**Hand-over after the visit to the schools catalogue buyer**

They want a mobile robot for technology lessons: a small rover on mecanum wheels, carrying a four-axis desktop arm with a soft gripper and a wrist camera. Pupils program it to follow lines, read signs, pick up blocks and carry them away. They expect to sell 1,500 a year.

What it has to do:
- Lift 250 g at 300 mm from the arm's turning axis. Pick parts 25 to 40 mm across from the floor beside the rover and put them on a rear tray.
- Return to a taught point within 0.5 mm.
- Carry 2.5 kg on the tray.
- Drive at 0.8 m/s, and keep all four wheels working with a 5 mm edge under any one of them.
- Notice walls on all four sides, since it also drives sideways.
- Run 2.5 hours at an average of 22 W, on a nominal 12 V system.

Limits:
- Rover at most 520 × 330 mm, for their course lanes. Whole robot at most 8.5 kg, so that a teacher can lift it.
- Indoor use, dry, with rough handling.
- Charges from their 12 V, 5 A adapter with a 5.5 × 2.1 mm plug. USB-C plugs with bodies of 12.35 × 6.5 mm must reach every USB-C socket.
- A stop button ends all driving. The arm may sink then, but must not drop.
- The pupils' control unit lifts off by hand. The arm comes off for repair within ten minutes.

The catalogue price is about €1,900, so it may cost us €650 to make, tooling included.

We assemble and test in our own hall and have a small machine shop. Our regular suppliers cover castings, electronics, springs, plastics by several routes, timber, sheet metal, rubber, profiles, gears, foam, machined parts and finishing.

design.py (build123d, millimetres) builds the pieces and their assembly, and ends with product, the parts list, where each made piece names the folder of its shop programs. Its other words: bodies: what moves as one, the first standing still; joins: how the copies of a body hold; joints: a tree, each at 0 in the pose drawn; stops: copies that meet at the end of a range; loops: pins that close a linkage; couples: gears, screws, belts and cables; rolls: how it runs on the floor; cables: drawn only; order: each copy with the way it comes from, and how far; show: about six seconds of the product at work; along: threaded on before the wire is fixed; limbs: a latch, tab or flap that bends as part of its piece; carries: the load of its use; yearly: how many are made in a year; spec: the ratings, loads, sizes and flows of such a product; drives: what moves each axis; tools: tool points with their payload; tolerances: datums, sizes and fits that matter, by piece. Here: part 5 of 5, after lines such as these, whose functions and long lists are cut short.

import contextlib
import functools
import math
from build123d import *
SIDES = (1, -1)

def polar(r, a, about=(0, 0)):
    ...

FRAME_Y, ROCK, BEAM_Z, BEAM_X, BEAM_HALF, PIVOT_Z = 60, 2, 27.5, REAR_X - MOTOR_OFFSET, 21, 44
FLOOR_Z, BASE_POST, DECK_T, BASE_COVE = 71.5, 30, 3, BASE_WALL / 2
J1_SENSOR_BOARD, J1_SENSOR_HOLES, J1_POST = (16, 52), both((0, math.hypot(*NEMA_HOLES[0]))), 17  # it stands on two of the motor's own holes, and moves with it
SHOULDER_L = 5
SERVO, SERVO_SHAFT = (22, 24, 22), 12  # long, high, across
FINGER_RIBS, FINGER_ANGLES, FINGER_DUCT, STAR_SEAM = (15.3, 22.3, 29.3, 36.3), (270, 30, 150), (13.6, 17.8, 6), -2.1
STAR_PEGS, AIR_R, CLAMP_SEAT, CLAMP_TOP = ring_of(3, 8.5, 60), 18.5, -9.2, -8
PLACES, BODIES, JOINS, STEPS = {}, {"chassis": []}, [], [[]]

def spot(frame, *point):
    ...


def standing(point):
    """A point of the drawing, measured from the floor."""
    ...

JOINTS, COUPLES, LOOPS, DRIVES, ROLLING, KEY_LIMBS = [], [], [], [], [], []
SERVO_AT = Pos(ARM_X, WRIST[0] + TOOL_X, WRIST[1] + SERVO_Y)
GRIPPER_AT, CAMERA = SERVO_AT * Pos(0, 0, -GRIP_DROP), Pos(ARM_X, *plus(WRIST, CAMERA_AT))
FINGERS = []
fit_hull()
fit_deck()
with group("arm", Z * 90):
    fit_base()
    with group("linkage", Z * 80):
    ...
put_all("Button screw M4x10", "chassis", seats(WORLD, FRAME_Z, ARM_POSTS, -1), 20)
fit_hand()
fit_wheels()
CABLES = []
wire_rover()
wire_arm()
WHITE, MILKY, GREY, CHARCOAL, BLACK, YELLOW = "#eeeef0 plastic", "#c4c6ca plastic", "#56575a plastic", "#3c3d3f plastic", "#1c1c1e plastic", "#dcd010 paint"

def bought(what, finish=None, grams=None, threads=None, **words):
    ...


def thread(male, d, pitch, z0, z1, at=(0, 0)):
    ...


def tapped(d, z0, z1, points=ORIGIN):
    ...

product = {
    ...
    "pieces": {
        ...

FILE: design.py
        "Standby button": bought("snap-in push button 10 mm with lit ring, 24 V 50 mA", "#a9d3e6 plastic", 2),
        "Standby button cap": bought("snap-in push button 10 mm with lit ring, 24 V 50 mA", CHARCOAL, 0.2),
        "Unlock button": bought("miniature push button 6 x 6, 12 V 50 mA", CHARCOAL, 0.3),
        "Unlock button cap": bought("miniature push button 6 x 6, 12 V 50 mA", CHARCOAL, 0.05),
        "Index switch": bought("flange-mount Hall switch 25.5 x 11 x 3, 3.3 V 5 mA, three wires", BLACK, 1.5),
        "Wrist contacts": bought("spring contact strip, six gold-plated plungers at 2 mm pitch, 12 V 2 A each, with ears and solder cups", BLACK, 1.2),
        "Air stub": bought("brass tube 2.4 x 0.4, 7 long", "brass", 0.15, material="brass C260"),
        "Charging socket": bought("JACK 5.5x2.1"),
        "Socket nut": bought("ISO4035 M8x1"),
        "J1 bearing outer ring": bought("BEARING 6805"),
        "J1 bearing inner ring": bought("BEARING 6805"),
        "Output bearing outer ring": bought("BEARING 688"),
        "Output bearing inner ring": bought("BEARING 688"),
        "Layshaft bearing outer ring": bought("BEARING 684"),
        "Layshaft bearing inner ring": bought("BEARING 684"),
        "Arm bearing outer ring": bought("flanged ball bearing MF128ZZ 8 x 12 x 3.5", "steel", 0.8),
        "Arm bearing inner ring": bought("flanged ball bearing MF128ZZ 8 x 12 x 3.5", "steel", 0.35),
        "Pivot bearing outer ring": bought("ball bearing MR84ZZ 4 x 8 x 3", "steel", 0.39),
        "Pivot bearing inner ring": bought("ball bearing MR84ZZ 4 x 8 x 3", "steel", 0.21),
        "Link bearing outer ring": bought("flanged ball bearing MF84ZZ 4 x 8 x 3, with extended inner ring", "steel", 0.46),
        "Link bearing inner ring": bought("flanged ball bearing MF84ZZ 4 x 8 x 3, with extended inner ring", "steel", 0.26),
        "Rod bearing outer ring": bought("flanged ball bearing F684ZZ 4 x 9 x 4, with extended inner ring", "steel", 0.75),
        "Rod bearing inner ring": bought("flanged ball bearing F684ZZ 4 x 9 x 4, with extended inner ring", "steel", 0.42),
        "Wave washer": bought("wave spring washer for 16 mm bearings, 15.6 x 12.8 x 0.2, 20 N", "steel", 0.098, material="spring steel", flexible=True),
        "Locknut": bought("self-locking bearing locknut M25x1 with nylon insert", "blackened steel", 16, [thread(False, 25, 1, 0, 5.5)]),
        "Sensor magnet": bought("disc magnet 6 x 2.5, NdFeB N35, magnetised diametrally, for on-axis angle sensors", "steel", 0.53),
        "Disc magnet": bought("disc magnet 6 x 2.5, NdFeB N42, magnetised axially, north face marked", "steel", 0.53),
        "Keeper disc": bought("self-adhesive steel disc 10 x 1 for magnets, zinc plated", "zinc steel", 0.6),
        "O-ring": bought("ORING 3x1.5"),
        "E-clip": bought("DIN6799 5"),
        "Foot clip": bought("DIN6799 3.2"),
        "Base post": bought("hexagon standoff M4 x 30, 7 across flats, brass", "brass", 9, tapped(4, 0, 10) + tapped(4, BASE_POST, BASE_POST - 10)),
        "Arm standoff": bought("hexagon standoff M4 x 45, 7 across flats, brass", "brass", 14, tapped(4, 0, 10) + tapped(4, 45, 35)),
        "Sensor post": bought("hexagon standoff M3 x 17 with a stud of 6, 5.5 across flats, brass", "brass", 3.6, [thread(True, 3, 0.5, 0, -6), *tapped(3, J1_POST, J1_POST - 7.5)]),
        "Spacer 5": bought("round spacer M3 x 5, bore 3.2, outside 6, nylon", WHITE, 0.1),
        "Spacer 10": bought("round spacer M3 x 10, bore 3.2, outside 6, nylon", WHITE, 0.2),
        "Pivot shim": bought("shim ring 6 x 12 x 0.5, steel, DIN 988", "steel", 0.3),
        "Shoulder screw": bought("shoulder screw 4 x 5, M3", "steel", 1.2, [thread(True, 3, 0.5, -SHOULDER_L, -SHOULDER_L - 3)]),
        "Thumb screw": bought("knurled thumb screw M3 x 10", "stainless steel", 2.5, [thread(True, 3, 0.5, 0, -10)]),
        "Roller pin": bought("ISO2338 3x40"),
        "Tilt hinge": bought("torque hinge insert 3 x 10, knurled, 0.04 N m", "stainless steel", 0.35),
        "Tilt hinge shaft": bought("torque hinge insert 3 x 10, knurled, 0.04 N m", "stainless steel", 0.25),
        "Link pin 4x35": bought("precision pivot pin 4 g6 x 35, plain, hardened and ground steel", "steel", 3.4),
        "Link pin 4x18": bought("precision pivot pin 4 g6 x 18, plain, hardened and ground steel", "steel", 1.8),
        "Foot pin": bought("precision pivot pin 4 g6 x 15, with a head of 7 and a groove for an E-clip DIN 6799 3.2, hardened and ground steel", "steel", 1.9),
        "Tail spacer 5": bought("round spacer M4 x 5, bore 4.2, outside 8, nylon", WHITE, 0.2),
        "Tail spacer 2": bought("round spacer M4 x 2, bore 4.2, outside 8, nylon", WHITE, 0.08),
        "Dowel 3x8": bought("ISO2338 3x8"),
        "Dowel 2.5x8": bought("ISO2338 2.5x8"),
        "Grooved pin 4x10": bought("grooved pin ISO 8745, 4 x 10, grooves over half its length, steel", "steel", 1),
        "Grooved pin 3x20": bought("grooved pin ISO 8740, 3 x 20, steel", "steel", 1.1),
        "Nut M3": bought("ISO4032 M3"),
        "Nut M2.5": bought("ISO4032 M2.5"),
        "Washer M4": bought("ISO7089 M4"),
        "Washer M2.5": bought("ISO7089 M2.5"),
        "Button screw M2.5x5": bought("ISO7380 M2.5x5", "blackened steel"),
        "Button screw M2.5x6": bought("ISO7380 M2.5x6", "blackened steel"),
        "Button screw M2.5x8": bought("ISO7380 M2.5x8", "blackened steel"),
        "Button screw M3x10": bought("ISO7380 M3x10"),
        "Button screw M3x16": bought("ISO7380 M3x16"),
        "Button screw M3x5": bought("ISO7380 M3x5"),
        "Button screw M3x6": bought("ISO7380 M3x6"),
        "Button screw M3x8": bought("ISO7380 M3x8"),
        "Button screw M4x10": bought("ISO7380 M4x10"),
        "Button screw M4x16": bought("ISO7380 M4x16"),
        "Cap screw M3x4": bought("ISO4762 M3x4"),
        "Countersunk screw M2x5": bought("ISO10642 M2x5", "blackened steel"),
        "Countersunk screw M3x8": bought("ISO10642 M3x8"),
        "Countersunk screw M3x12": bought("ISO10642 M3x12"),
        "Countersunk screw M4x10": bought("ISO10642 M4x10"),
        "Pan screw M3x12": bought("ISO7045 M3x12", "blackened steel"),
        "Set screw M3x3": bought("ISO4026 M3x3", "blackened steel"),
        "Set screw M3x6": bought("ISO4026 M3x6", "blackened steel"),
        "Set screw M4x4": bought("ISO4026 M4x4", "blackened steel"),
        "Tapping screw 2.2x16": bought("TAPPING 2.2x16", "blackened steel"),
        "Tapping screw 2.2x6.5": bought("TAPPING 2.2x6.5", "blackened steel"),
        "Tapping screw 2.2x9.5": bought("TAPPING 2.2x9.5", "blackened steel"),
        "Tapping screw 2.9x9.5": bought("TAPPING 2.9x9.5", "blackened steel"),
    },
    "bodies": BODIES,
    "joins": JOINS,
    "joints": JOINTS,
    "stops": [{"joint": "rock", "at": s * ROCK, "between": ["Rocking beam-1", "Frame-1"]} for s in SIDES]
    + [{"joint": "camera tilt", "at": 90, "between": ["Camera bracket-1", "J4 housing near-1"]}],
    "loops": LOOPS,
    "couples": COUPLES,
    "limbs": FINGERS + KEY_LIMBS,
    "drives": DRIVES,
    "rolls": {"along": [1, 0, 0], "wheels": ROLLING},
    "tools": [{"on": "Manifold-1", "at": standing(spot(GRIPPER_AT, 0, 0, -36)), "payload_kg": 0.25}],
    "carries": [{"on": ["Tail shell-1"], "newtons": 25}],
    # Supply: two packs of 10.8 V (12.6 V full) feed the rover board, each through a 5 A fuse and a diode. Two FETs of 50 A, whose gates rise slowly, switch the rails;
    # the power button and the stop button carry only their gate current, 4 mA, and a broken wire opens the rail.
    # Charging: the socket takes the 12 V 5 A adapter; behind a 5 A fuse it is raised to 17 V for one LT3652 charger a pack: 1.25 A to 12.55 V, with precharge, an end after 3 hours,
    # and a halt under 0 or over 40 C by the pack's thermistor (third wire). The processor reads both.
    # Logic rail 12 V, 2 A: 5 V 2 A converter (sonars, lights, vision module), 3.3 V 0.3 A (processor, gyro, wheel encoders), and through a 2 A fuse the controller, by its 10-pin lead.
    # The controller's own jack and that lead each have a diode, so that neither feeds the other; its 12 V ports have a 1 A resettable fuse.
    # Drive rail 12 V, 5 A (13 A for the moment of starting), opened by the stop button's FET: four DRV8871 bridges, limited to 2 A each (wheel motors with their encoders,
    # one 6-core lead each), and through its own 5 A fuse the arm's 12 V lead of 6 A (two cores of 0.34 mm2 a pole): the arm takes 1.5 A at work, and 4.9 A for the moments when all runs at its peak.
    # Arm board: three TMC2226 drivers (4-core leads; J1 0.3 A at rest, 0.6 A running and 1 A at its peak; J2 and J3 0.5, 0.8 and 1.5 A; a peak lasts 2 s at most),
    # three angle sensors and the index switch at 3.3 V (3-core leads), the standby button,
    # and a 5 V 3 A converter. That feeds the J4 servo and the camera, and through a 1.5 A resettable fuse the FETs for the pump (0.8 A) and both valves (0.2 A), so that these
    # see the same voltage from full packs to empty ones. Servo, camera and data lead have a UART or timer each. One 6-core lead through the sleeve reaches the unlock button and the wrist
    # contacts; the hand board behind them has a socket for the servo and one for the camera's ribbon. The processor also has 5 V from the data lead, so it keeps J1's count through a stop.
    # Brakes: when the drive rail falls, two relays drop and short the windings of J2 and J3; the arm then sinks at 10 degrees a second, or 30 with its full load.
    # Air: the pump's outlet goes to the first valve and its inlet to the second; the branch joins both to the tube, which feeds the fingers through the servo's shaft.
    # With the first valve on, the fingers close; with the second on, they open; a valve that is off vents its side of the pump and keeps the tube shut.
    "tolerances": {"together": [["Drive hub", "Crank"], ["Drive hub", "Rear arm"], ["Bearing plate", "Yoke"]]},  # each pair is screwed together, and its dowel holes are reamed through both
    "cables": CABLES,
    "order": STEPS[0],
    "show": [
        {"move": {"roll": 160}, "seconds": 1},
        {"move": {"J2": 58, "J3": 12, "J4": 60, **{limb["name"]: -22 for limb in FINGERS}}, "seconds": 1.2},
        {"move": {limb["name"]: 12 for limb in FINGERS}, "seconds": 0.4},
        {"move": {"J2": 25, "J3": -35}, "seconds": 1},
        {"move": {"J1": -90, "J4": -80, "camera tilt": 40}, "seconds": 1.2},
        {"move": {"J2": 30, "J3": 5, **{limb["name"]: -22 for limb in FINGERS}}, "seconds": 0.8},
        {"move": {"roll": 0, "J1": 0, "J2": 0, "J3": 0, "J4": 0, "camera tilt": 0, **{limb["name"]: 0 for limb in FINGERS}}, "seconds": 1.4},
    ],
    "spec": {"size": [463, None, None], "grams": 7500, "volts": 12, "watts": 22, "run_hours": 2.5,  # rover 5 kg, arm 2.4 kg, controller 0.1 kg
             "flows": [{"of": "air", "bar": 1, "in": standing(spot(SERVO_AT, 0, 6, SERVO[1] + 3.5)), "out": standing(spot(GRIPPER_AT, *polar(AIR_R, FINGER_ANGLES[0]), -FINGER_RIBS[-1])), "bore": 1}]},
}
